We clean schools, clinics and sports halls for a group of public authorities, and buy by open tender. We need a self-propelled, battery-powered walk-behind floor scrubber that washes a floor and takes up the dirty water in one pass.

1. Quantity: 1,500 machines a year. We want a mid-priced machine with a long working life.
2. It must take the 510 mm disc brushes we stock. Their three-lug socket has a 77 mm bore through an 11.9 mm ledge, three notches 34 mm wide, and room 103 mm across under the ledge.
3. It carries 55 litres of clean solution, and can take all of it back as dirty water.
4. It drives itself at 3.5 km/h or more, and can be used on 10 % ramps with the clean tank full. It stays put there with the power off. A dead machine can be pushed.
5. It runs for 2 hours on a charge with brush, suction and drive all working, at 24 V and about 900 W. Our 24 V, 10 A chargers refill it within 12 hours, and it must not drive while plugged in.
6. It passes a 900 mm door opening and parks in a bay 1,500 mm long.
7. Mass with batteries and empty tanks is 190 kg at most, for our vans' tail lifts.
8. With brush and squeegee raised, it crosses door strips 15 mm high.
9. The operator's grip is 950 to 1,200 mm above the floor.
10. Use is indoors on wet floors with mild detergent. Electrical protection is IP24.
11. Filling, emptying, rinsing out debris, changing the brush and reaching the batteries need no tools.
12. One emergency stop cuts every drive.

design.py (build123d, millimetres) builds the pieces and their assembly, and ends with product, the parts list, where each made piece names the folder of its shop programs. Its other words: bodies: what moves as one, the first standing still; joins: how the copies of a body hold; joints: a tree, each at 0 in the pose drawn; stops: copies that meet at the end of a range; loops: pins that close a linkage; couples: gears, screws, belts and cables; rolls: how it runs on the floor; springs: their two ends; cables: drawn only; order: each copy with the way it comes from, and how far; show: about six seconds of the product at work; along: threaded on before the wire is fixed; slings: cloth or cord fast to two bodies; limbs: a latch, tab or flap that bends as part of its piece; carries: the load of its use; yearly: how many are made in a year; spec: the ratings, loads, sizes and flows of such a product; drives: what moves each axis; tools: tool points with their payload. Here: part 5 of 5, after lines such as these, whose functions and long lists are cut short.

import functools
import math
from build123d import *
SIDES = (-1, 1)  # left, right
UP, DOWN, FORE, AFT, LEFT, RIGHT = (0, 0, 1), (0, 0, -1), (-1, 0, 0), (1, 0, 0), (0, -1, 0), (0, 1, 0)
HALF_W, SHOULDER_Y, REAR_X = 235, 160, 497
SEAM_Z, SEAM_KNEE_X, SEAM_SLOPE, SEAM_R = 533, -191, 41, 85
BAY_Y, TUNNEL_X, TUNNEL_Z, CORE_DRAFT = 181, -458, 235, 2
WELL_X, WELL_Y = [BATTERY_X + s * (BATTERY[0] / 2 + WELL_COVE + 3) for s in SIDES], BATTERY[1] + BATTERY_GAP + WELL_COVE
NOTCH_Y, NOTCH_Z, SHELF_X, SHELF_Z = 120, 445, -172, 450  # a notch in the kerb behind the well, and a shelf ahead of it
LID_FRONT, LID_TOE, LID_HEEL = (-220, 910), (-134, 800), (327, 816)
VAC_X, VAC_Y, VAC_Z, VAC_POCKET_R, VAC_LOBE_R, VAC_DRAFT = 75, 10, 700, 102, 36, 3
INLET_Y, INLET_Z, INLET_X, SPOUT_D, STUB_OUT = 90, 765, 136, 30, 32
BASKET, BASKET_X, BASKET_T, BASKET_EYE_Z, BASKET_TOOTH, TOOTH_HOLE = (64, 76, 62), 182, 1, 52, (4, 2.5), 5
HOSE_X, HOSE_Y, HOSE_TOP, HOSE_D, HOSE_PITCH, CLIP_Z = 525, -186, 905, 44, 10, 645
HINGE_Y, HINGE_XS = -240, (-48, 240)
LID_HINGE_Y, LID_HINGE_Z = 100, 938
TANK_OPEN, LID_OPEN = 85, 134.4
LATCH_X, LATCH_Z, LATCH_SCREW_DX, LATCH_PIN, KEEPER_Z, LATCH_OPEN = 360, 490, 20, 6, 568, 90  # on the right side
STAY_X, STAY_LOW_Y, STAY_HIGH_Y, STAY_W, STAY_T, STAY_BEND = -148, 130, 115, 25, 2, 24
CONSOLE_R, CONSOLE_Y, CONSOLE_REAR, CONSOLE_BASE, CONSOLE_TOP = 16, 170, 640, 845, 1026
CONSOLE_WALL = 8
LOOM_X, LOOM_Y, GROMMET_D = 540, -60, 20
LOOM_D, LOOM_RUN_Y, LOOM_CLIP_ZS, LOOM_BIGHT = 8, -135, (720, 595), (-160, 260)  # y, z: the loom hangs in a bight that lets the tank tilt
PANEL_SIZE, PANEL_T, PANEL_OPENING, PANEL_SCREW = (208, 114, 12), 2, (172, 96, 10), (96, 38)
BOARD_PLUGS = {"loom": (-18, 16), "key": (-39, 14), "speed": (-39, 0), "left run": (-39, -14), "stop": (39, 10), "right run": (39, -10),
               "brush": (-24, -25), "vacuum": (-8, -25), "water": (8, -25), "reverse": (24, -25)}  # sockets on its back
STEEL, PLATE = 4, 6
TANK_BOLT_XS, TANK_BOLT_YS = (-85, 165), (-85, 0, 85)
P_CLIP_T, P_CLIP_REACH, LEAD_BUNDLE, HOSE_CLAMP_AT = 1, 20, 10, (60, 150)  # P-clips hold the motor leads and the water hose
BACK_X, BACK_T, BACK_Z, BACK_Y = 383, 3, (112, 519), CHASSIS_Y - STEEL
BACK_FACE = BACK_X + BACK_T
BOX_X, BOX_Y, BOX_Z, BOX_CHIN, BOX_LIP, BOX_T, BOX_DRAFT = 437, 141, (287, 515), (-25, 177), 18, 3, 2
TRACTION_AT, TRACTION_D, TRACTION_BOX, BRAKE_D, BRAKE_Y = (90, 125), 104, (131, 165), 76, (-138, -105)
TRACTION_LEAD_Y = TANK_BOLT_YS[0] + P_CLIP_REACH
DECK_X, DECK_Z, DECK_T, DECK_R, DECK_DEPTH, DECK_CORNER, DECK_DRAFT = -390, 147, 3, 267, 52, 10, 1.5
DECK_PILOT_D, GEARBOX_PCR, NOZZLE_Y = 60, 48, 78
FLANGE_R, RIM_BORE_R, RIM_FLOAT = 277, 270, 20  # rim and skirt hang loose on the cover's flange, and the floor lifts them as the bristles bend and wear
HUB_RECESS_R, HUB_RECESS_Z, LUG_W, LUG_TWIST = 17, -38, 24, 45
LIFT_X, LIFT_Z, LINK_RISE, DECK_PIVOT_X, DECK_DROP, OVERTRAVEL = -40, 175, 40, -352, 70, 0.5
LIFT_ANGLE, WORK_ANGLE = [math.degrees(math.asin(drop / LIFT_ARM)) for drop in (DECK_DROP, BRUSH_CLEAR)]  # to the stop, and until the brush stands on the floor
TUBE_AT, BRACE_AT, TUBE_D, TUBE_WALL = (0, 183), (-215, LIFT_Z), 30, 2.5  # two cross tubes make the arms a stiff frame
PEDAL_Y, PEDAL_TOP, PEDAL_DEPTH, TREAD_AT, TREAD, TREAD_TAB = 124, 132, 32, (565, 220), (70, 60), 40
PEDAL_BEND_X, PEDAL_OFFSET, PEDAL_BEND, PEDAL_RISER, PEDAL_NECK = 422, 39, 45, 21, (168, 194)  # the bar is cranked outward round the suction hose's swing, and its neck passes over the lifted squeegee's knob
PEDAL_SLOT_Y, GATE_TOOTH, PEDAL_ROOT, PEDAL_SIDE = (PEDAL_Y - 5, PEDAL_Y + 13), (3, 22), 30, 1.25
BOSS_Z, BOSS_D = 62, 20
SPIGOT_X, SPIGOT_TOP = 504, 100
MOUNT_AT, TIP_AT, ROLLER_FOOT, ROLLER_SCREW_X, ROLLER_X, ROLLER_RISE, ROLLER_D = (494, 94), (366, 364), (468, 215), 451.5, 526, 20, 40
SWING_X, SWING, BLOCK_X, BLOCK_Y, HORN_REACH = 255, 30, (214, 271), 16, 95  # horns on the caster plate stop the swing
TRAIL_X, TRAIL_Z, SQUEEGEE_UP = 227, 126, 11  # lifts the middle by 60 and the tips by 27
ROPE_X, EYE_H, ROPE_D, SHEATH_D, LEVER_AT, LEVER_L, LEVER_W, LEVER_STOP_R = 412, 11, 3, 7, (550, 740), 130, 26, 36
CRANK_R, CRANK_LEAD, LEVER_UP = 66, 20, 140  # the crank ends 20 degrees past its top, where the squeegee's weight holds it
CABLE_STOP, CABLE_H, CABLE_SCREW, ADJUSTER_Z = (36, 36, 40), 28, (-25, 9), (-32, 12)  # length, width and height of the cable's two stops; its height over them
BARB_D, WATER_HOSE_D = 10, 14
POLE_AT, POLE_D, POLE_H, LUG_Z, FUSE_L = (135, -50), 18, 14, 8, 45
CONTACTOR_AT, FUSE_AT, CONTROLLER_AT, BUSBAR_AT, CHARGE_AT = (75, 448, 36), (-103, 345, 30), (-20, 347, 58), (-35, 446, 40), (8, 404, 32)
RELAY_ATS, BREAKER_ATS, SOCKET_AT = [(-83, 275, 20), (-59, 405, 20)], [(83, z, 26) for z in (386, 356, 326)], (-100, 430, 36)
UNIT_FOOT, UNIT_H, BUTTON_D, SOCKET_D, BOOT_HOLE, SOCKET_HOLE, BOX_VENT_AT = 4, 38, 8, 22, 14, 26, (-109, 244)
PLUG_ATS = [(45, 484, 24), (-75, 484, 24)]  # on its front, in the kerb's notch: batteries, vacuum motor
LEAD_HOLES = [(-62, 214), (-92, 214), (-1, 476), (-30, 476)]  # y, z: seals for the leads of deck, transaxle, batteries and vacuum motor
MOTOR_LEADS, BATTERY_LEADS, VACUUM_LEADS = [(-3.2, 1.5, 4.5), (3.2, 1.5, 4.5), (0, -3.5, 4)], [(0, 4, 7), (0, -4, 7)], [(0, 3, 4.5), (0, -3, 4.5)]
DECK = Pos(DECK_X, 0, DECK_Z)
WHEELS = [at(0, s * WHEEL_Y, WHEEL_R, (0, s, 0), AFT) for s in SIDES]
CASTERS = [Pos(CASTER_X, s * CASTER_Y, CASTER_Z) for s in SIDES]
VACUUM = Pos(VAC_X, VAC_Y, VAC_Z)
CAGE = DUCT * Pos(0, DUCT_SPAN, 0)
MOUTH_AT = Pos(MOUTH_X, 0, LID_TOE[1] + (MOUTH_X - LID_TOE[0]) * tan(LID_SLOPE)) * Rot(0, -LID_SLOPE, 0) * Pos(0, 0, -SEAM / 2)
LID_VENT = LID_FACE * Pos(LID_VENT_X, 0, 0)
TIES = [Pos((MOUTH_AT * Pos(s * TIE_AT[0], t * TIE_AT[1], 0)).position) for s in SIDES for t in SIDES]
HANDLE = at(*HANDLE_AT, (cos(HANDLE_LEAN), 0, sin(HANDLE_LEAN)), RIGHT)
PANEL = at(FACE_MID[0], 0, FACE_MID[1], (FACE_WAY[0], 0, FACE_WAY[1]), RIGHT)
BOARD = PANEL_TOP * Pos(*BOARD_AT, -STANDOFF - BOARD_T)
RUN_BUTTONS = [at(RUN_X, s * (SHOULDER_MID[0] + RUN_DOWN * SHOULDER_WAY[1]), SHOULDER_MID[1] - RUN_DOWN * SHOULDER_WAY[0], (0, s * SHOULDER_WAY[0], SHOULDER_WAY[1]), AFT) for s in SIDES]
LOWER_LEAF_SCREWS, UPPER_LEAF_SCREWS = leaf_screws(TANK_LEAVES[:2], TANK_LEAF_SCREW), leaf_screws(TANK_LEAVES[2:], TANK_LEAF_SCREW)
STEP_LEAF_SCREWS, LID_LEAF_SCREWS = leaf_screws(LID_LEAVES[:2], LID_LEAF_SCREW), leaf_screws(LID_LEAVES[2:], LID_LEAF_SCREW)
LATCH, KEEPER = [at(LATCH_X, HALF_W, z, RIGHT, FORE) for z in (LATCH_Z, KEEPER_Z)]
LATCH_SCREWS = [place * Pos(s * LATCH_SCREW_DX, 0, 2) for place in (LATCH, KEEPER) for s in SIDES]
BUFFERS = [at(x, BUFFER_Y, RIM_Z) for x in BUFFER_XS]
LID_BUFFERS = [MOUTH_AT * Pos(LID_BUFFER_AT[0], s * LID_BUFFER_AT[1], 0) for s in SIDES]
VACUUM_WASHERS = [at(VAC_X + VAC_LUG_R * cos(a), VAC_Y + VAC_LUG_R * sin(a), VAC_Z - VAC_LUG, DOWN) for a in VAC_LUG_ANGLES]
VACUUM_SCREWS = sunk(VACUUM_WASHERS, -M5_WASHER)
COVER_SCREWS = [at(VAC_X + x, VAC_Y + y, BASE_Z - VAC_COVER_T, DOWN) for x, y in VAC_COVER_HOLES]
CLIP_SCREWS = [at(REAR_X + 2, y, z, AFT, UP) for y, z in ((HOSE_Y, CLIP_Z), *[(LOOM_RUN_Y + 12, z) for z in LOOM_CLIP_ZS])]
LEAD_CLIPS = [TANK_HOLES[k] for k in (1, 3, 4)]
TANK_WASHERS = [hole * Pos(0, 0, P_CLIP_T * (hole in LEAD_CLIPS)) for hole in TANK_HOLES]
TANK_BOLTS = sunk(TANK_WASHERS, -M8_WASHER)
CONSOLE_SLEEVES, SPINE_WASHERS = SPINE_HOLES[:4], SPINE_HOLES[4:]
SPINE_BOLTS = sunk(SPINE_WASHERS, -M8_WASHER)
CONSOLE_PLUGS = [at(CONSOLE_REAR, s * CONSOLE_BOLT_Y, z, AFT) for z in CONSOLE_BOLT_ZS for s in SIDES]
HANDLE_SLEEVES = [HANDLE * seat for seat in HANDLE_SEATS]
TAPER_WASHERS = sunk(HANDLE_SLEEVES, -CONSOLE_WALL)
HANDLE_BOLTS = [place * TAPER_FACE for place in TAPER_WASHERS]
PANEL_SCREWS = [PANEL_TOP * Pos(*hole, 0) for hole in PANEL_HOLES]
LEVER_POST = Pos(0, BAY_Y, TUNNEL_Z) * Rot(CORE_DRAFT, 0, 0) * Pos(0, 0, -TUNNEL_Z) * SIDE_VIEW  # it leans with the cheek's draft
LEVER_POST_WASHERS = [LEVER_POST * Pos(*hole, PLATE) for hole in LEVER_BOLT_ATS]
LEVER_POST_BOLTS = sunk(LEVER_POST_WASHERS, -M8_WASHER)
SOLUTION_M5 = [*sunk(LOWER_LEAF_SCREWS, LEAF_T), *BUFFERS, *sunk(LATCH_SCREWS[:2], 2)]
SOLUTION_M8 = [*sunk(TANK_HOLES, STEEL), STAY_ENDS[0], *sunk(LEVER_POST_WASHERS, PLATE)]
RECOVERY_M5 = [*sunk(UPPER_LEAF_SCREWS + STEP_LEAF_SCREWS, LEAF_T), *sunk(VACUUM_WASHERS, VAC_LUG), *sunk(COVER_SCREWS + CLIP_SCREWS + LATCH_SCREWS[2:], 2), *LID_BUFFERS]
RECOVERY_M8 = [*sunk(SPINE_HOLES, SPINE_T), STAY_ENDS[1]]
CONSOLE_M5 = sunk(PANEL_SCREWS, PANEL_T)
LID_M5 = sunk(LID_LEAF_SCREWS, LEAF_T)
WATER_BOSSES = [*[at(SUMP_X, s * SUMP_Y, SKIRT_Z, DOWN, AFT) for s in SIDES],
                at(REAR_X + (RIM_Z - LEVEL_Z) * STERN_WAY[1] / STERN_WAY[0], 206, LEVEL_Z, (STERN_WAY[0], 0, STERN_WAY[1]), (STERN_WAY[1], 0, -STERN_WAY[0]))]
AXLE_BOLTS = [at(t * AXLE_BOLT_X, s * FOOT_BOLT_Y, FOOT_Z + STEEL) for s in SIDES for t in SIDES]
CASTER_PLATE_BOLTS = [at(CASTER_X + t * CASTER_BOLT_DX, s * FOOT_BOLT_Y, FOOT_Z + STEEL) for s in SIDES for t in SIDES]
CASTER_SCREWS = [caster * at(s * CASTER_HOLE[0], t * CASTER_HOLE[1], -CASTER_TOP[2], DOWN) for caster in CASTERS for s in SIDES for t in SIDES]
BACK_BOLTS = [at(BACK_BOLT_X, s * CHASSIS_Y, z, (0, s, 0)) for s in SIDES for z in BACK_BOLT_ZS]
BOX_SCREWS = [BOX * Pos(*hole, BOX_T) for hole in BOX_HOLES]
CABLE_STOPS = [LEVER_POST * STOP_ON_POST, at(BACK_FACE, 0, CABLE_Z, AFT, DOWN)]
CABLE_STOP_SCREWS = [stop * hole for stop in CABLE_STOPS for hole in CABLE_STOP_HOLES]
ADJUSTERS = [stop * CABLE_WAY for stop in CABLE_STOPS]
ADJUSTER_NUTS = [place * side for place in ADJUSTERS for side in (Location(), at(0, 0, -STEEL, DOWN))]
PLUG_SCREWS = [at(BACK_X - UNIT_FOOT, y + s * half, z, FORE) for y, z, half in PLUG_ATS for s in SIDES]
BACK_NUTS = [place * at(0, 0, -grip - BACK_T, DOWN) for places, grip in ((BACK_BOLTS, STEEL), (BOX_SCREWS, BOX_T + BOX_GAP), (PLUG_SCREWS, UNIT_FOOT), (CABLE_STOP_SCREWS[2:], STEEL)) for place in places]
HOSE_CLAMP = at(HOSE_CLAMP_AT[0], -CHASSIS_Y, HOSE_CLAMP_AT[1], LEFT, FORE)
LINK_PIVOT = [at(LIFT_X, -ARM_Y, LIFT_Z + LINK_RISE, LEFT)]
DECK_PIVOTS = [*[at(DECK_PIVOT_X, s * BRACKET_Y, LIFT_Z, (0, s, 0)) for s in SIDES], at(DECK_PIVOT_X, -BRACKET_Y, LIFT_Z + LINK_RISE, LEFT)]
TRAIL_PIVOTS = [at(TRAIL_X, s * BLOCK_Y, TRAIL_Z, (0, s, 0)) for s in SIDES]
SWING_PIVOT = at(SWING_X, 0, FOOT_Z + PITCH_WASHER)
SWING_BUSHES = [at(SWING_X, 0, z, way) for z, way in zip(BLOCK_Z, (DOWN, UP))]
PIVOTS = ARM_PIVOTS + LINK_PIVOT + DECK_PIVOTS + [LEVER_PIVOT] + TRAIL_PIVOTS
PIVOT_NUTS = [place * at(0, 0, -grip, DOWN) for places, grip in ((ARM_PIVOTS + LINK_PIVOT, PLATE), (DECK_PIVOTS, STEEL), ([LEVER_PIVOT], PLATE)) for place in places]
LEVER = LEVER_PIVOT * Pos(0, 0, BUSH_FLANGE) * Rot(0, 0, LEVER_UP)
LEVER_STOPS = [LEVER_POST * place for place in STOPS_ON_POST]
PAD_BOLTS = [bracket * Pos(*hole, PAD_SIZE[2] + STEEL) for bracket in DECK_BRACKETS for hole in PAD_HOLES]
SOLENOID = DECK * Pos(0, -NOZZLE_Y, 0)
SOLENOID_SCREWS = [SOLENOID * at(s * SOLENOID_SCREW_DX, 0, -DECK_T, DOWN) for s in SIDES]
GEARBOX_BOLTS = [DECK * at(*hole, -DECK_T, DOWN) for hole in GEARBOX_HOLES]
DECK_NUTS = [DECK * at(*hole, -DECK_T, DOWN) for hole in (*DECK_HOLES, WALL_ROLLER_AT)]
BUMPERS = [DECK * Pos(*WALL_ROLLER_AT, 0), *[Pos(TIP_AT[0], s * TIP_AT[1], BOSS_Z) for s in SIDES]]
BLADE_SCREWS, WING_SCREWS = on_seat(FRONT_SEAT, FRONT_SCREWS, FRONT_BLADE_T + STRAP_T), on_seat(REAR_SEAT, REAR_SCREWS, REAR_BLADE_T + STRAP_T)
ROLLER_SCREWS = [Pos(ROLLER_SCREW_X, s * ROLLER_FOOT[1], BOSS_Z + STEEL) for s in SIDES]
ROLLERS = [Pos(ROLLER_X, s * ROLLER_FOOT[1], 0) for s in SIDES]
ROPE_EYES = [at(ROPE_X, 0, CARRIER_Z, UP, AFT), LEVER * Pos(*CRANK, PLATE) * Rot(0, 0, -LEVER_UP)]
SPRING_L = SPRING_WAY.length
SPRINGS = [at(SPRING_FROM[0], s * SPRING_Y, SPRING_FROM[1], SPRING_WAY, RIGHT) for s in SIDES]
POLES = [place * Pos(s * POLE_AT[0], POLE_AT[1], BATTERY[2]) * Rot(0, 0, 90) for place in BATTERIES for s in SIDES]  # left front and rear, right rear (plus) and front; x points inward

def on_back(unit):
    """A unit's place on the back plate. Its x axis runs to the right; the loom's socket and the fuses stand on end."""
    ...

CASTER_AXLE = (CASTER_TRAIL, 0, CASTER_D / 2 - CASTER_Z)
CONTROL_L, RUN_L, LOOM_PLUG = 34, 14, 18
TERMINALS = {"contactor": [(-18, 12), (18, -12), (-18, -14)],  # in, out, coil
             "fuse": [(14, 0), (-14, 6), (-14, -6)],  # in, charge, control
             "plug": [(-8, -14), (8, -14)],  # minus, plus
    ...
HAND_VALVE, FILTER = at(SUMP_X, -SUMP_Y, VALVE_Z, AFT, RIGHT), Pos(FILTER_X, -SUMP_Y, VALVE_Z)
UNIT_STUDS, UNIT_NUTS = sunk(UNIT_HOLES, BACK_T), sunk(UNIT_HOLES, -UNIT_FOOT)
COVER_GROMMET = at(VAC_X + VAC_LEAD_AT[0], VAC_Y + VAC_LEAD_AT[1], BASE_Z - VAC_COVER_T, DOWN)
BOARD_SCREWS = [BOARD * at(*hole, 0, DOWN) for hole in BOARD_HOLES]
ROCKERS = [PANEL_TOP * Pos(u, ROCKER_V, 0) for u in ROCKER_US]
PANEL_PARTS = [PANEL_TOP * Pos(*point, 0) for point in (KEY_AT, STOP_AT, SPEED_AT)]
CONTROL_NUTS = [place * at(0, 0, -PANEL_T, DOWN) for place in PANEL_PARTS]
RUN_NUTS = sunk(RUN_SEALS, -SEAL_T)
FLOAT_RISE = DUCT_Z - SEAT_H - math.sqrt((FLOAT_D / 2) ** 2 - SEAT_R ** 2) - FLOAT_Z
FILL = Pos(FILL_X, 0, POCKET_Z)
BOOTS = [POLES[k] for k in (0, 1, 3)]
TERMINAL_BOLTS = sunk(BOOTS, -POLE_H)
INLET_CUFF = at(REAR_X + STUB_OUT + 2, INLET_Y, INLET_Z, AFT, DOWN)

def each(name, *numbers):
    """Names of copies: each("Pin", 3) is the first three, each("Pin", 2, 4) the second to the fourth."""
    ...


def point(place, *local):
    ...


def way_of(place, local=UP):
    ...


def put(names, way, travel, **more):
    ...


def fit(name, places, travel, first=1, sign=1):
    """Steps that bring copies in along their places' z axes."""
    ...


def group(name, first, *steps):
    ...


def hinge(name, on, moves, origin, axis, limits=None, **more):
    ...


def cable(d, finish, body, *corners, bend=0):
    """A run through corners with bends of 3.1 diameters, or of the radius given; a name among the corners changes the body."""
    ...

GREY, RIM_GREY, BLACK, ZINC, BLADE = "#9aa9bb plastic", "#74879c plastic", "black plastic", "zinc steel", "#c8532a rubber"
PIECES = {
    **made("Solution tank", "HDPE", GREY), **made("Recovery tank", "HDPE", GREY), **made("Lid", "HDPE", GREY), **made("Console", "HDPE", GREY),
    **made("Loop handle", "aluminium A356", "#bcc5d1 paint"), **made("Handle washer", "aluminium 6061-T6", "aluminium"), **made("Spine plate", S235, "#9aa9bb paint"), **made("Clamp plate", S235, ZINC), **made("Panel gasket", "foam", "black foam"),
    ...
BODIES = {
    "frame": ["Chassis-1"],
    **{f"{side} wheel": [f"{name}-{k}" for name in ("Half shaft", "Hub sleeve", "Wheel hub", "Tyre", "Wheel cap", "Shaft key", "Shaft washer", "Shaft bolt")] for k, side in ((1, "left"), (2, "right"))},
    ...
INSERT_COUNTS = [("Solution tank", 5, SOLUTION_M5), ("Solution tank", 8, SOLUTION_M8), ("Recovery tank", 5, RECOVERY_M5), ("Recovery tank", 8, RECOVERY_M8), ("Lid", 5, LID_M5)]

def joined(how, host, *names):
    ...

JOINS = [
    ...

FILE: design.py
    *[[name, f"{tank}-1", "press"] for tank, d, places in INSERT_COUNTS for name in each(f"{tank} insert M{d}", len(places))],  # set hot
    *joined("weld", "Lift tube-1", *each("Lift arm", 2), "Pedal bar-1"), *joined("weld", "Lift tube-2", *each("Lift arm", 2)), *joined("weld", "Pedal bar-1", "Pedal tread-1"),
    *joined("weld", "Squeegee carrier-1", *each("Squeegee arm", 2)),  # MAG
    *joined("weld", "Solution tank-1", *each("Water boss", 3)), *joined("weld", "Recovery tank-1", "Inlet pipe-1", "Drain stub-1", "Standpipe-1"),  # spin and hot air
    *joined("weld", "Air duct-1", "Duct cover-1", "Standpipe-1"),  # hot plate and socket fusion
    ["Float cage-1", "Air duct-1", "snap"], ["Float screen-1", "Float cage-1", "press"], ["Pipe plug-1", "Inlet pipe-1", "press"],
    ["Exhaust hose-1", "Vacuum motor-1", "press"], ["Worm clip-2", "Exhaust hose-1", "clamp"], *[[f"Terminal boot-{k}", f"Battery-{cell}", "press"] for k, cell in ((1, 1), (2, 1), (3, 2))],
    *joined("rests", "Inlet pipe-1", "Debris basket-1"), *joined("glue", "Vacuum cover-1", "Silencer pad-1"),
    *[[f"{name}-{k}", f"Wheel hub-{k}", how] for k in (1, 2) for name, how in (("Tyre", "overmould"), ("Wheel cap", "press"))], *[[f"Wheel hub-{k}", f"Hub sleeve-{k}", "overmould"] for k in (1, 2)],
    *joined("press", "Deck rim-1", "Splash skirt-1"), *joined("rests", "Solution tank-1", *each("Battery", 2)),
    ["Suction cuff-1", "Squeegee beam-1", "press"], ["Inlet cuff-1", "Inlet pipe-1", "press"], *joined("press", "Drain hose-1", "Drain stub-1", "Drain plug-1"), *joined("clamp", "Drain hose-1", "Hose clip-1", "Worm clip-1"),
    ["Lid gasket-1", "Recovery tank-1", "press"], ["Vacuum gasket-1", "Vacuum motor-1", "glue"], ["Panel gasket-1", "Control panel-1", "glue"], *joined("snap", "Console-1", *each("Blanking plug", 4)),
    *joined("press", "Control panel-1", *each("Standoff", 4), *each("Light pipe", 3)), *joined("snap", "Control panel-1", *each("Rocker switch", 4)),
    *[join for name in ("Tank", "Lid") for join in ([f"{name} hinge clip-1", f"{name} hinge pin-1", "snap"], [f"Floating {name.lower()} hinge pin-1", f"{name} hinge leaf-4", "press"])],
    *joined("press", "Electrics cover-1", *each("Cover sleeve", len(BOX_SCREWS)), *each("Breaker boot", 3), *each("Socket seal", 2), "Vent plug-1"), ["Electrics gasket-1", "Electrics cover-1", "glue"],
    *joined("press", "Back plate-1", *each("Motor lead seal", 2), "Battery lead seal-1", "Vacuum lead seal-1"),
    *joined("press", "Recovery tank-1", *each("Tie plug", len(TIES))), ["Vent plug-2", "Lid-1", "press"],
]

JOINTS = [
    *[hinge(f"{side} wheel", "frame", f"{side} wheel", point(wheel), RIGHT) for side, wheel in zip(("left", "right"), WHEELS)],
    *[joint for side, caster, stem, tip in zip(("left", "right"), CASTERS, ROLLERS, BUMPERS[1:]) for joint in (
        hinge(f"{side} caster", "frame", f"{side} caster", point(caster), UP), hinge(f"{side} caster wheel", f"{side} caster", f"{side} caster wheel", point(caster, *CASTER_AXLE), RIGHT),
        hinge(f"{side} roller", "squeegee", f"{side} roller", point(stem, 0, 0, ROLLER_D / 2), RIGHT), hinge(f"{side} bumper", "squeegee", f"{side} bumper", point(tip), UP))],
    # A new brush stands on the floor at WORK_ANGLE; as its bristles wear the deck follows, until the pedal bar meets the top of its slot.
    hinge("deck lift", "frame", "lift frame", (LIFT_X, 0, LIFT_Z), RIGHT, (-LIFT_ANGLE, OVERTRAVEL), after={"pedal side": PEDAL_SIDE}, holds_by=["Back plate-1", "pedal side"]),
    hinge("deck pitch", "lift frame", "deck", (DECK_PIVOT_X, 0, LIFT_Z), RIGHT), hinge("level link", "frame", "level link", point(LINK_PIVOT[0]), RIGHT),
    hinge("brush", "deck", "brush", point(DECK), UP), hinge("wall roller", "deck", "wall roller", point(BUMPERS[0]), UP),
    {"name": "skirt float", "type": "slide", "on": "deck", "moves": "rim", "at": point(DECK), "axis": UP, "range": [0, RIM_FLOAT], "holds_by": "load"},
    hinge("squeegee swing", "frame", "swing block", point(SWING_PIVOT), UP, (-SWING, SWING)),
    hinge("squeegee lever", "frame", "lever", point(LEVER), way_of(LEVER, DOWN), (0, LEVER_UP)), hinge("squeegee lift", "swing block", "squeegee", (TRAIL_X, 0, TRAIL_Z), LEFT),
    hinge("hand valve", "frame", "valve handle", point(HAND_VALVE), AFT, (0, 90), holds_by=["Hand valve-1", "Valve handle-1"]),
    hinge("tank latch", "frame", "latch lever", point(LATCH, 0, 0, LATCH_PIN), FORE, (0, LATCH_OPEN), holds_by=["Tank latch-1", "Latch lever-1"]),
    # A hand opens the empty tank and the lid past their balance; the tank then hangs in its strap, and the lid leans on the handle.
    hinge("tank tilt", "frame", "recovery tank", (0, HINGE_Y, SEAM_Z), AFT, (0, TANK_OPEN), after={"tank latch": LATCH_OPEN}, holds_by="hand"),
    hinge("lid", "recovery tank", "lid", (LID_HEEL[0], 0, LID_HINGE_Z), RIGHT, (0, LID_OPEN), holds_by="hand"),
    hinge("vacuum fan", "recovery tank", "vacuum fan", point(VACUUM), UP),
    {"name": "float", "type": "slide", "on": "recovery tank", "moves": "float", "at": point(CAGE), "axis": UP, "range": [0, FLOAT_RISE], "holds_by": "load"},
    {"name": "fill cover", "type": "slide", "on": "frame", "moves": "fill cover", "at": point(FILL), "axis": UP, "range": [0, 150], "comes_out": True},
]


def cable_stop(k):
    """Steps that fit the upper (1) or the lower stop (2) with its adjuster."""
    first = 2 * k - 1
    return [put(f"Cable stop-{k}", way_of(CABLE_STOPS[k - 1]), 20), *fit("Cable stop screw", CABLE_STOP_SCREWS[first - 1:first + 1], 45, first),
            *fit("Adjuster nut", ADJUSTER_NUTS[first - 1:first + 1], 10, first), *fit("Cable adjuster", ADJUSTERS[k - 1:k], 30, k, -1)]


ORDER = [
    {"put": ["Chassis-1"]},
    *fit("Pivot bush", PIVOTS[:3], 12, sign=-1),
    group("back plate", "Back plate-1", *fit("Unit stud", UNIT_STUDS, 20, sign=-1), *fit("Back plate nut", BACK_NUTS, 10), put([*each("Motor lead seal", 2), "Battery lead seal-1", "Vacuum lead seal-1"], AFT, 12),
          put(["Main contactor-1", "Fuse block-1", "Traction controller-1", *each("Motor relay", 2), "Minus busbar-1", "Loom socket-1", "Charge socket-1", *each("Motor breaker", 2), "Traction breaker-1"], AFT, 60),
          *fit("Unit nut", UNIT_NUTS, 45), *cable_stop(2)),
    put("@back plate", AFT, 60), *fit("Back plate screw", BACK_BOLTS, 16),
    put("Water hose clip-1", LEFT, 45), put("Clip nut-1", RIGHT, 15), put("Clip bolt-1", LEFT, 45),
    group("lift frame", "Lift tube-1", put("Pedal bar-1", RIGHT, 40), put("Lift arm-1", LEFT, 20), put("Lift tube-2", RIGHT, 20), put("Lift arm-2", RIGHT, 20), put("Pedal tread-1", UP, 20), *fit("Pivot bush", DECK_PIVOTS[:2], 12, 4, -1)),
    put("@lift frame", DOWN, 160),
    group("level link", "Level link-1", *fit("Pivot bush", DECK_PIVOTS[2:], 12, 6, -1)), put("@level link", FORE, 200),
    *fit("Pivot nut", PIVOT_NUTS[:3], 15), *fit("Pivot screw", PIVOTS[:3], 30),
    put(["Transaxle-1", "Transaxle brake-1", *each("Half shaft", 2)], DOWN, 100), *fit("Axle bolt", AXLE_BOLTS, 25),
    group("swing block", "Swing block-1", *fit("Swing bush", SWING_BUSHES, 15)),
    group("squeegee arm", "Squeegee carrier-1", put(each("Squeegee arm", 2), UP, 20), *fit("Pivot bush", TRAIL_PIVOTS, 12, 8, -1), put("Eye bolt-1", UP, 15), put("@swing block", UP, 40), *fit("Pivot screw", TRAIL_PIVOTS, 30, 8)),
    group("caster plate", "Caster plate-1", *[put([f"Caster {part}-{k}" for part in ("top", "fork", "wheel")], DOWN, 30) for k in (1, 2)], *fit("Caster screw", CASTER_SCREWS, 16),
          put("Pitch washer-1", UP, 10), put("@squeegee arm", UP, 60), put("Swing pin-1", UP, 55), put("Swing nut-1", DOWN, 20), put("Squeegee spring-1", DOWN, 30), put("Squeegee spring-2", DOWN, 30)),
    put("@caster plate", DOWN, 70), *fit("Caster plate bolt", CASTER_PLATE_BOLTS, 25),
    group("deck", "Deck cover-1", group("deck rim", "Deck rim-1", put("Splash skirt-1", DOWN, 45)), put("@deck rim", UP, 100),
          put(["Brush gearmotor-1", "Brush shaft-1"], UP, 45), *fit("Gearbox bolt", GEARBOX_BOLTS, 20), put("Solenoid valve-1", UP, 20), *fit("Valve screw", SOLENOID_SCREWS, 16),
          put(each("Deck pad", 2), UP, 20), put(each("Deck bracket", 2), UP, 20), *fit("Pad bolt", PAD_BOLTS, 35), put("Wall roller-1", UP, 20), put("Bumper screw-1", UP, 40), *fit("Deck nut", DECK_NUTS, 20),
          put("Shaft key-3", AFT, 10), put("Brush hub-1", DOWN, 40), put("Shaft washer-3", DOWN, 15), put("Shaft bolt-3", DOWN, 25)),
    put("@deck", DOWN, 300), *fit("Pivot nut", PIVOT_NUTS[3:6], 12, 4), *fit("Pivot screw", DECK_PIVOTS, 30, 4),
    *[step for k, way in ((1, LEFT), (2, RIGHT)) for step in (
        put(f"Shaft key-{k}", AFT, 10), group(f"wheel {k}", f"Hub sleeve-{k}", put(f"Wheel hub-{k}", way, 60), put(f"Tyre-{k}", way, 60)), put(f"@wheel {k}", way, 50),
        put(f"Shaft washer-{k}", way, 15), put(f"Shaft bolt-{k}", way, 25), put(f"Wheel cap-{k}", way, 15))],
    group("solution tank", "Solution tank-1", *fit("Solution tank insert M5", SOLUTION_M5, 15), *fit("Solution tank insert M8", SOLUTION_M8, 20), *fit("Water boss", WATER_BOSSES, 12), *fit("Hose elbow", WATER_BOSSES[1:], 15),
          put(["Hand valve-1", "Valve handle-1"], DOWN, 15), put(["Water filter-1", "Filter bowl-1"], FORE, 15),
          *fit("Tank buffer", BUFFERS, 12), put(each("Tank hinge leaf", 2), UP, 20), *fit("Leaf screw", LOWER_LEAF_SCREWS, 16),
          group("lever post", "Lever post-1", *fit("Lever stop screw", LEVER_STOPS, 20), *cable_stop(1),
                group("lever", "Squeegee lever-1", put("Pivot bush-7", way_of(LEVER, DOWN), 12), put(["Eye bolt-2", "Ball knob-1"], way_of(LEVER), 15)), put("@lever", way_of(LEVER), 20),
                put("Pivot screw-7", way_of(LEVER), 30), put("Pivot nut-7", way_of(LEVER, DOWN), 15)),
          put("@lever post", way_of(LEVER_POST), 60), *fit("Lever post washer", LEVER_POST_WASHERS, 10), *fit("Lever post bolt", LEVER_POST_BOLTS, 25)),
    put("@solution tank", UP, 480), *fit("Lead clip", LEAD_CLIPS, 20), *fit("Tank washer", TANK_WASHERS, 10), *fit("Tank bolt", TANK_BOLTS, 25), put("Fill cover-1", UP, 30),
    put(["Battery plug-1", "Vacuum plug-1"], UP, 80), *fit("Plug screw", PLUG_SCREWS, 45),
    group("electrics cover", "Electrics cover-1", put("Electrics gasket-1", FORE, 10), *fit("Cover sleeve", BOX_SCREWS, 10), put([*each("Breaker boot", 3), *each("Socket seal", 2), "Vent plug-1"], AFT, 12)),
    put("@electrics cover", AFT, 120), *fit("Electrics cover screw", BOX_SCREWS, 16),
    put("Battery-1", UP, 280), put("Battery-2", UP, 280), *fit("Terminal bolt", TERMINAL_BOLTS, 20), *fit("Terminal boot", BOOTS, 30), put("Main fuse-1", UP, 20),
    group("recovery tank", "Recovery tank-1", *fit("Recovery tank insert M5", RECOVERY_M5, 15), *fit("Recovery tank insert M8", RECOVERY_M8, 20), *fit("Tie plug", TIES, 30), *fit("Lid buffer", LID_BUFFERS, 12),
          group("inlet", "Inlet pipe-1", put("Pipe plug-1", FORE, 15)), put("@inlet", AFT, 380), put("Drain stub-1", DOWN, 15), put("Standpipe-1", DOWN, 70), put("Inlet cuff-1", AFT, 35),
          group("float", "Air duct-1", put("Duct cover-1", UP, 10), put("Float ball-1", DOWN, 30), put("Float cage-1", DOWN, 140), put("Float screen-1", DOWN, 140)),
          {"put": ["Debris basket-1"], "path": [[0, 0, BASKET_TOOTH[1] + 1], [INLET_X - BASKET_X - BASKET[0] / 2 - 6, 0, 0], [0, 0, 130]]}, put("@float", UP, 200), put("Lid gasket-1", way_of(MOUTH_AT), 15),
          group("blower", ["Vacuum motor-1", "Vacuum fan-1"], put("Vacuum gasket-1", UP, 15), group("exhaust", "Exhaust hose-1", put("Worm clip-2", AFT, 30)), put("@exhaust", FORE, 30)),
          put("@blower", DOWN, 170), *fit("Vacuum motor washer", VACUUM_WASHERS, 25), *fit("Vacuum motor screw", VACUUM_SCREWS, 25),
          group("vacuum cover", "Vacuum cover-1", put("Silencer pad-1", UP, 10), put("Cover grommet-1", DOWN, 10)), put("@vacuum cover", DOWN, 110),
          put(["Hose clip-1", *each("Loom clip", 2)], AFT, 20), *fit("Cover screw", COVER_SCREWS + CLIP_SCREWS, 16),
          group("drain hose", "Drain hose-1", put("Worm clip-1", UP, 30)), put("@drain hose", DOWN, 300), put("Drain plug-1", UP, 30),
          put("Stay strap-1", DOWN, 20), put("Stay washer-2", DOWN, 10), put("Stay screw-2", DOWN, 20), put("Latch keeper-1", RIGHT, 20), *fit("Latch screw", LATCH_SCREWS[2:], 16, 3),
          put(each("Tank hinge leaf", 3, 4), DOWN, 20), *fit("Leaf screw", UPPER_LEAF_SCREWS, 16, 5), put(each("Lid hinge leaf", 2), FORE, 20), *fit("Leaf screw", STEP_LEAF_SCREWS, 16, 9),

          group("lid", "Lid-1", *fit("Lid insert M5", LID_M5, 15), *fit("Vent plug", [LID_VENT], 10, 2), put(each("Lid hinge leaf", 3, 4), AFT, 20), *fit("Leaf screw", LID_LEAF_SCREWS, 16, 13)), put("@lid", (-0.6, 0, 0.8), 200),
          put(["Lid hinge pin-1", "Floating lid hinge pin-1"], LEFT, 85), put("Lid hinge clip-1", UP, 12),
          put("Spine plate-1", AFT, 20), *fit("Spine washer", SPINE_WASHERS, 10), *fit("Spine bolt", SPINE_BOLTS, 25),
          group("console", "Console-1", *fit("Console insert M5", CONSOLE_M5, 15), *fit("Bolt sleeve", CONSOLE_SLEEVES + HANDLE_SLEEVES, 12, sign=-1), put("Loom grommet-1", DOWN, 12), *fit("Run button", RUN_BUTTONS, 30),
                *[{"put": [f"Run button {part}-{k}"], "path": [[18 * v for v in way_of(nut)], [0, -70 * s, 0], [100 * v for v in way_of(PANEL)]]} for part in ("seal", "nut") for k, s, nut in zip((1, 2), SIDES, RUN_NUTS)],
                put("Loop handle-1", way_of(HANDLE, RIGHT), 200),
                *[{"put": [f"Handle washer-{k}"], "path": [[100 * v for v in way_of(place)], [20 * v for v in way_of(PANEL, RIGHT)], [120 * v for v in way_of(PANEL)]]} for k, place in enumerate(TAPER_WASHERS, 1)],
                *fit("Handle bolt", HANDLE_BOLTS, 300)),
          put("@console", AFT, 80), put("Clamp plate-1", way_of(PANEL), 180), put(each("Console bolt", 4), AFT, 170), *fit("Blanking plug", CONSOLE_PLUGS, 10),
          group("control panel", "Control panel-1", put("Panel gasket-1", way_of(PANEL, DOWN), 10),
                put([*each("Standoff", 4), *each("Light pipe", 3), *each("Rocker switch", 4), "Key switch-1", "Emergency stop button-1", "Speed knob-1"], way_of(PANEL), 45),
                *fit("Control nut", CONTROL_NUTS, 40), put("Panel board-1", way_of(PANEL, DOWN), 40), *fit("Board screw", BOARD_SCREWS, 10)),
          put("@control panel", way_of(PANEL), 50), *fit("Panel screw", PANEL_SCREWS, 16)),
    put("@recovery tank", UP, 260), put(["Tank hinge pin-1", "Floating tank hinge pin-1"], FORE, 85), put("Tank hinge clip-1", LEFT, 12),
    put(["Tank latch-1", "Latch lever-1"], RIGHT, 20), *fit("Latch screw", LATCH_SCREWS[:2], 16),
    *[{"put": [name], "path": [[0, 0, 50], [WELL_X[1] - STAY_X, -STAY_LOW_Y, 0], [0, 0, BACK_Z[1] - SHELF_Z - 41.3], [200, 0, 0]]} for name in ("Stay washer-1", "Stay screw-1")],
    group("squeegee", "Squeegee beam-1", put("Front blade-1", FORE, 20), put("Front strap-1", FORE, 20), put("Rear blade-1", AFT, 20), put("Rear strap-1", AFT, 20), *fit("Blade screw", BLADE_SCREWS, 16), *fit("Wing screw", WING_SCREWS, 16),
          put(each("Bumper wheel", 2), UP, 20), put(each("Bumper screw", 2, 3), UP, 40), put(each("Roller bracket", 2), UP, 20), *fit("Roller bracket screw", ROLLER_SCREWS, 16), put(each("Star knob", 3, 4), UP, 16),
          *[step for k in (1, 2) for step in (group(f"roller {k}", [f"Roller fork-{k}", f"Support roller-{k}"], put(f"Roller nut-{k}", UP, 30)), put(f"@roller {k}", DOWN, 30))], put(each("Roller knob", 2), UP, 20)),
    put("@squeegee", AFT, 200), put(each("Star knob", 2), UP, 16), put("Suction cuff-1", UP, 35),
    put("Disc brush-1", DOWN, 25, turn={"at": point(DECK), "axis": UP, "angle": LUG_TWIST}),
]

RED, BLUE, LEAD = "red rubber", "blue rubber", "black rubber"
WIRE_X, UNDER_Z, OVER_Z = BOX_X - BOX_T - 2.5, TUNNEL_Z - STEEL - LEAD_BUNDLE / 2 - 2, 512  # wires run under the electrics' cover, under the chassis and over the batteries


def terminals(kind, unit):
    return [point(on_back(unit), *p, UNIT_H) for p in TERMINALS[kind]]


def ahead(p, x):
    return (x, p[1], p[2])


def lug(d, terminal):
    return ahead(terminal, terminal[0] + d / 2)


def link(d, finish, a, b, *bends):
    """A wire that arches from one terminal on the back plate to another, by way of bends (y, z)."""
    return cable(d, finish, "frame", lug(d, a), *[(WIRE_X - d / 2, *p) for p in bends or [((a[1] + b[1]) / 2, (a[2] + b[2]) / 2)]], lug(d, b))


def from_plug(finish, plug, hole, lead, end):
    """From the side of a plug through its seal to a terminal."""
    (y, z), (_, rise, d), x = hole, lead, BACK_X - UNIT_H + 9
    return cable(d, finish, "frame", (x, plug[0] + math.copysign(plug[2] - 8, y - plug[0]), z + rise), (x, y, z + rise), (WIRE_X - d / 2, y, z + rise), lug(d, end))


def under_chassis(finish, start, hole, lead, clip_y, to_x, *run):
    """From a terminal down into the cover's chin, forward through a seal and the clips, and on; the leads close up to a bundle in the clips."""
    (side, rise, d), throat = lead, BOX_Z[0] + BOX_LIP + 8
    y, z, x, bundle = hole[0] + side, hole[1] + rise, WIRE_X - d / 2, (clip_y + P_CLIP_REACH + 0.75 * side, UNDER_Z + 0.75 * rise)
    return cable(d, finish, "frame", lug(d, start), *[(x, y, throat)] * (start[2] > throat), (x, y, z + 36), (BACK_FACE + 22, y, z), (BACK_X - 30, y, z), (TANK_BOLT_XS[1] + 35, *bundle), (to_x, *bundle), *run)


def deck_lead(finish, start, lead, end):
    """It hangs in a bight ahead of the clips, so that the deck can rise and fall, and passes over the lift frame's front tube."""
    return under_chassis(finish, start, LEAD_HOLES[0], lead, TANK_BOLT_YS[1], TANK_BOLT_XS[0] - 25, (-160, (2 * P_CLIP_REACH + 2 * lead[0] + end[1]) / 3, 180), "deck", ahead(end, DECK_X + 165), end)


def traction_lead(finish, start, lead, to_x, *run):
    return under_chassis(finish, start, LEAD_HOLES[1], lead, TANK_BOLT_YS[0], to_x, *run)


def vacuum_lead(finish, end, side):
    """Down through the motor's cover, and in a bight over the batteries so that the tank can tilt."""
    x, y, z = point(COVER_GROMMET, 0, 0, 0)
    x, top, level = x + side, VAC_Z - 104, OVER_Z + side
    return cable(4.5, finish, "recovery tank", (x, VAC_Y - 52, top), (x, y, top), (x, y, level), "frame", (x, y + 100, level), (x + 70, y + 100, level), (x + 70, end[1], level),
                 (end[0] - 38, end[1], level), ahead(end, end[0] - 12), end)


def rope_end(body, eye, towards, sign):
    """Where the rope meets an eye bolt, and its way there."""
    end = point(eye, 0, 0, EYE_H + 8)
    return [body, end, [round(v, 3) for v in (Vector(towards) - Vector(end)).normalized() * sign]]


def board_plug(name, depth=7):
    return point(BOARD, *BOARD_PLUGS[name], -depth)


def panel_lead(place, behind, name, depth=36):
    """From a control's terminals to its socket on the board."""
    return cable(3, LEAD, "recovery tank", point(place, 0, 0, -behind), point(place, 0, 0, -behind - 14), board_plug(name, depth), board_plug(name))


CONTACTOR, FUSE, CONTROLLER, BUSBAR, SOCKET, CHARGE = [terminals(kind, unit) for kind, unit in (
    ("contactor", CONTACTOR_AT), ("fuse", FUSE_AT), ("controller", CONTROLLER_AT), ("busbar", BUSBAR_AT), ("socket", SOCKET_AT), ("charge", CHARGE_AT))]
(BRUSH_RELAY, VACUUM_RELAY), (BATTERY_PLUG, VACUUM_PLUG), BREAKERS = [[terminals(kind, unit) for unit in units] for kind, units in (("relay", RELAY_ATS), ("plug", PLUG_ATS), ("breaker", BREAKER_ATS))]
POSTS, FUSED = [point(pole, POLE_D / 2, 0, LUG_Z) for pole in POLES], point(POLES[2], FUSE_L, 0, POLE_H + 5)
BRAKE_IN = (TRACTION_AT[0], sum(BRAKE_Y) / 2, TRACTION_AT[1] + BRAKE_D / 2)
LOOM_END = (BOX_X + LOOM_PLUG - 7, SOCKET_AT[0], SOCKET_AT[1] - SOCKET_D / 2)
FILTER_OUT, SOLENOID_IN, HOSE_RUN = point(FILTER, -46, 0, 0), point(SOLENOID, 46, 0, 18), point(HOSE_CLAMP, 0, P_CLIP_REACH, WATER_HOSE_D / 2 + 2)
LEVEL_ENDS = [point(boss, 38, 0, 20) for boss in WATER_BOSSES[1:]]
INLET_END = point(INLET_CUFF, 50, 0, 30)
# The Bowden cable's corners between its two adjusters; it passes behind the electrics' cover and ahead of the suction hose.
SHEATH_ENDS, ROPE_EXITS = [[point(place, 0, 0, z) for place in ADJUSTERS] for z in (ADJUSTER_Z[0] + 9, ADJUSTER_Z[1])]
BOWDEN_RUN, BOWDEN_BEND = [point(ADJUSTERS[0], 0, 0, -100), (BOX_X + 25, 10, 315), point(ADJUSTERS[1], 0, 0, -66)], 60

# Rails
#   Battery: two 12 V 100 Ah in series, 24 V; 38 A at work, 71 A with all motors at their rating; 10 mm2 from the 80 A fuse on the plus post through the plug to the contactor,
#     minus to the busbar.
#   Charge: 10 A from an outside charger, through the socket in the electrics' cover and the 15 A fuse; its plug opens the control rail, so the machine is dead while it charges.
#   Power: 24 V after the contactor, to three breakers on 4 mm2.
#   Control: 24 V from the 2 A fuse through the charge socket's contact, loom socket and loom to the panel board, 0.8 A; key switch and stop button lie in series and feed the board
#     and all coils, so that either one drops the contactor, cuts every drive and lets the brake fall in. Logic: 5 V 20 mA from the board's regulator.
# Loads and inputs
#   Brush motor 12 A at work, 29 A rated: 30 A breaker, relay 1, two 4 mm2 leads under the chassis. Vacuum motor 21 A: 30 A breaker, relay 2, its plug, two 4 mm2 leads through its cover.
#   Traction motor 4 A at work, 21 A rated, 40 A peak: 25 A breaker, 45 A controller, two 4 mm2 leads; the board gives it enable, speed and reverse. Its ramps are set to 0.4 m/s2.
#   Brake 0.4 A: the controller's brake output, a two-core lead. It is lifted only while the controller drives; its 25 N m at the axle hold the full machine on 13 %.
#   Solenoid valve 0.3 A and the relay coils: low-side switches on the board, two-core leads from the socket.
#   Key, stop button, speed knob, four rockers and two run buttons: each a two- or three-core lead to its socket on the board.
CABLES = [
    cable(7, LEAD, "frame", POSTS[0], point(POLES[0], 45, 0, LUG_Z), (POSTS[0][0] - 25, 0, POSTS[0][2]), point(POLES[3], 45, 0, LUG_Z), POSTS[3]),
    *[cable(7, finish, "frame", start, ahead(end, start[0]), end) for finish, start, end in ((LEAD, POSTS[1], BATTERY_PLUG[0]), (RED, FUSED, BATTERY_PLUG[1]))],
    from_plug(RED, PLUG_ATS[0], LEAD_HOLES[2], BATTERY_LEADS[0], CONTACTOR[0]), from_plug(LEAD, PLUG_ATS[0], LEAD_HOLES[2], BATTERY_LEADS[1], BUSBAR[4]),
    *[link(4.5, RED, CONTACTOR[1], breaker[0], (y, 418), (y, breaker[0][2] + 14)) for breaker, y in zip(BREAKERS, (103, 109, 115))],
    link(4.5, RED, BREAKERS[0][1], VACUUM_RELAY[1], (0, 380)), link(4.5, RED, BREAKERS[1][1], BRUSH_RELAY[0], (-10, 356), (-72, 322)), link(4.5, RED, BREAKERS[2][1], CONTROLLER[0]), link(4.5, LEAD, BUSBAR[2], CONTROLLER[1]),
    *[deck_lead(finish, start, lead, point(DECK, 120, 20 + lead[0], 72)) for finish, start, lead in zip((RED, LEAD), (BRUSH_RELAY[1], BUSBAR[3]), MOTOR_LEADS)],
    *[traction_lead(finish, start, lead, TRACTION_BOX[0], (TRACTION_BOX[0], TRACTION_LEAD_Y + 0.75 * lead[0], TRACTION_BOX[1])) for finish, start, lead in zip((BLUE, RED), (CONTROLLER[3], CONTROLLER[2]), MOTOR_LEADS)],
    traction_lead(LEAD, CONTROLLER[4], MOTOR_LEADS[2], TRACTION_BOX[0] + 12, (*BRAKE_IN[:2], BRAKE_IN[2] + 35), BRAKE_IN),
    from_plug(RED, PLUG_ATS[1], LEAD_HOLES[3], VACUUM_LEADS[0], VACUUM_RELAY[0]), from_plug(LEAD, PLUG_ATS[1], LEAD_HOLES[3], VACUUM_LEADS[1], BUSBAR[1]),
    vacuum_lead(LEAD, VACUUM_PLUG[0], -3), vacuum_lead(RED, VACUUM_PLUG[1], 3),
    link(3.5, RED, CONTACTOR[0], FUSE[0], (-20, 428)), link(3.5, RED, FUSE[1], CHARGE[0], (-24, 424), (18, 426)), link(3.5, LEAD, BUSBAR[0], CHARGE[1], (-20, 386), (20, 384)),
    link(3, RED, FUSE[2], CHARGE[2]), link(3, RED, CHARGE[3], SOCKET[0]), link(3, LEAD, BUSBAR[0], SOCKET[3]),
    link(3, LEAD, SOCKET[2], CONTACTOR[2], (-75, 436)), *[link(3, LEAD, SOCKET[1], end) for end in (BRUSH_RELAY[2], VACUUM_RELAY[2])], link(3, LEAD, SOCKET[0], CONTROLLER[5]),
    deck_lead(LEAD, SOCKET[1], MOTOR_LEADS[2], point(SOLENOID, 15, 0, 55)),
    cable(LOOM_D, LEAD, "recovery tank", board_plug("loom"), board_plug("loom", 42), (LOOM_X, LOOM_Y, CONSOLE_BASE + 45), (LOOM_X, LOOM_Y, CONSOLE_BASE - 30), (REAR_X + 6, LOOM_RUN_Y, LOOM_CLIP_ZS[0] + 40),
          (REAR_X + 6, LOOM_RUN_Y, SEAM_Z - 8), "frame", (LOOM_END[0] + 12, LOOM_BIGHT[0], LOOM_END[2] + 30), (LOOM_END[0], *LOOM_BIGHT), (*LOOM_END[:2], LOOM_BIGHT[1]), LOOM_END),
    *[panel_lead(place, PANEL_T + CONTROL_L, name) for place, name in zip(PANEL_PARTS, ("key", "stop", "speed"))],
    *[panel_lead(place, 17, name, 20) for place, name in zip(ROCKERS, ("brush", "vacuum", "water", "reverse"))],
    *[panel_lead(place, CONSOLE_WALL + RUN_L, name, 50) for place, name in zip(RUN_BUTTONS, ("left run", "right run"))],
    cable(WATER_HOSE_D, LEAD, "frame", FILTER_OUT, ahead(FILTER_OUT, 165), ahead(HOSE_RUN, 95), ahead(HOSE_RUN, -78), (-120, -95, 160), (BRACE_AT[0], -NOZZLE_Y, BRACE_AT[1] + 33),
          "deck", ahead(SOLENOID_IN, DECK_X + 90), SOLENOID_IN),
    cable(WATER_HOSE_D, "clear", "frame", LEVEL_ENDS[0], ahead(LEVEL_ENDS[0], 405), (478, 209, 225), (510, LEVEL_ENDS[1][1], 405), LEVEL_ENDS[1]),
    cable(HOSE_D, LEAD, "squeegee", (SPIGOT_X, 0, BOSS_Z + 53), (SPIGOT_X, 0, 190), "recovery tank", (*INLET_END[:2], 600), INLET_END),
    cable(SHEATH_D, BLACK, "frame", SHEATH_ENDS[0], *BOWDEN_RUN, SHEATH_ENDS[1], bend=BOWDEN_BEND),
    {**(core_run := cable(ROPE_D, "stainless steel", "frame", ROPE_EXITS[0], *BOWDEN_RUN, ROPE_EXITS[1], bend=BOWDEN_BEND)),
     "through": [rope_end("lever", ROPE_EYES[1], ROPE_EXITS[0], 1), *core_run["through"], rope_end("squeegee", ROPE_EYES[0], ROPE_EXITS[1], -1)]},
]

product = {
    "name": "Self-propelled walk-behind floor scrubber", "yearly": 1500,
    "pieces": PIECES, "bodies": BODIES, "joins": JOINS, "joints": JOINTS,
    "loops": [{"between": ["level link", "deck"], "at": point(DECK_PIVOTS[2]), "axis": RIGHT}],
    "couples": [{"follows": "squeegee lift", "drive": "squeegee lever", "ratio": SQUEEGEE_UP / LEVER_UP, "cable": True}],
    "stops": [{"joint": joint, "at": value, "between": pair} for joint, value, pair in (
        ("tank latch", LATCH_OPEN, ["Latch lever-1", "Tank latch-1"]),
        ("squeegee lever", 0, ["Squeegee lever-1", "Lever stop screw-1"]), ("squeegee lever", LEVER_UP, ["Squeegee lever-1", "Lever stop screw-2"]),
        ("deck lift", OVERTRAVEL, ["pedal side", "Caster plate-1"]), ("deck lift", -LIFT_ANGLE, ["pedal side", "Back plate-1"]),
        ("skirt float", 0, ["Deck rim-1", "Deck cover-1"]),
        ("squeegee swing", -SWING, ["Squeegee arm-1", "Caster plate-1"]), ("squeegee swing", SWING, ["Squeegee arm-2", "Caster plate-1"]),
        ("tank tilt", 0, ["Recovery tank-1", "Tank buffer-1"]), ("lid", 0, ["Lid-1", "Lid buffer-1"]), ("lid", LID_OPEN, ["Lid-1", "Loop handle-1"]),
        ("float", 0, ["Float ball-1", "Float cage-1"]), ("float", FLOAT_RISE, ["Float ball-1", "Air duct-1"]))],
    "limbs": [{"name": "pedal side", "of": "Pedal bar-1", "box": [[PEDAL_ROOT, PEDAL_TOP - PEDAL_DEPTH - 1, -PEDAL_OFFSET - 1], [TREAD_AT[0] + TREAD[0], TREAD_AT[1] + 10, PLATE + 1]],
               "at": [PEDAL_ROOT, PEDAL_Y, TUBE_AT[1]], "axis": UP, "range": [0, PEDAL_SIDE], "with": ["Pedal tread-1"]}],
    "springs": [{"copy": f"Squeegee spring-{k}", "from": ["frame", point(place)], "to": ["squeegee", point(place, 0, 0, SPRING_L)]} for k, place in enumerate(SPRINGS, 1)],
    "slings": [["Stay strap-1", "frame", "recovery tank"]],
    "rolls": {"along": FORE, "wheels": [[f"{side} {joint}", f"{name}-{k}"] for k, side in ((1, "left"), (2, "right")) for joint, name in (("wheel", "Tyre"), ("caster wheel", "Caster wheel"), ("roller", "Support roller"))]},
    # 400 W at 118 rpm, shared by the differential; 550 W at 150 rpm; 500 W at 16,000 rpm; each less its losses.
    "drives": [*[{"joint": f"{side} wheel", "by": ["Transaxle-1", f"Half shaft-{k}"], "rated": 14.6, "peak": 28, "speed": 708, "brake": True} for k, side in ((1, "left"), (2, "right"))],
               {"joint": "brush", "by": ["Brush gearmotor-1", "Brush shaft-1"], "rated": 30, "peak": 60, "speed": 900},
               {"joint": "vacuum fan", "by": ["Vacuum motor-1", "Vacuum fan-1"], "rated": 0.22, "peak": 0.5, "speed": 96000}],
    "tools": [{"on": "Solution tank-1", "at": [-50, 0, 345], "payload_kg": 55}],
    "carries": [{"on": ["Solution tank-1"], "newtons": 550}],
    "cables": CABLES, "order": ORDER,
    "show": [{"move": {"pedal side": PEDAL_SIDE}, "seconds": 0.2}, {"move": {"deck lift": -WORK_ANGLE}, "seconds": 0.6},
             {"move": {"roll": 400, "brush": 540, "vacuum fan": 3600, "squeegee swing": 18}, "seconds": 1.2, "steady": True},
             {"move": {"roll": 800, "brush": 1080, "vacuum fan": 7200, "squeegee swing": 0}, "seconds": 1.2, "steady": True},
             {"move": {"deck lift": 0, "squeegee lever": LEVER_UP}, "seconds": 0.7}, {"move": {"pedal side": 0, "lid": 100}, "seconds": 0.8}, {"move": {"lid": 0, "tank latch": LATCH_OPEN}, "seconds": 0.5},
             {"move": {"tank tilt": TANK_OPEN}, "seconds": 0.9}, {"move": {"tank tilt": 0, "squeegee lever": 0}, "seconds": 0.8}, {"move": {"tank latch": 0}, "seconds": 0.2}],
    "spec": {"grams": 156000, "volts": 24, "watts": 900, "run_hours": 2, "ip": 24, "use": "indoor, wet", "flows": [
        {"of": "water", "bar": 0.05, "in": point(HAND_VALVE, 0, 14, 0), "out": point(FILTER, -16, 0, 0), "open": {"hand valve": 0}, "shut": {"hand valve": 90}, "bore": 6},
        {"of": "air", "bar": 0.125, "in": point(INLET_CUFF, 47, 0, 30), "out": point(VACUUM, 0, 0, -2), "open": {"float": 0}, "shut": {"float": FLOAT_RISE}, "bore": 20}]},
}
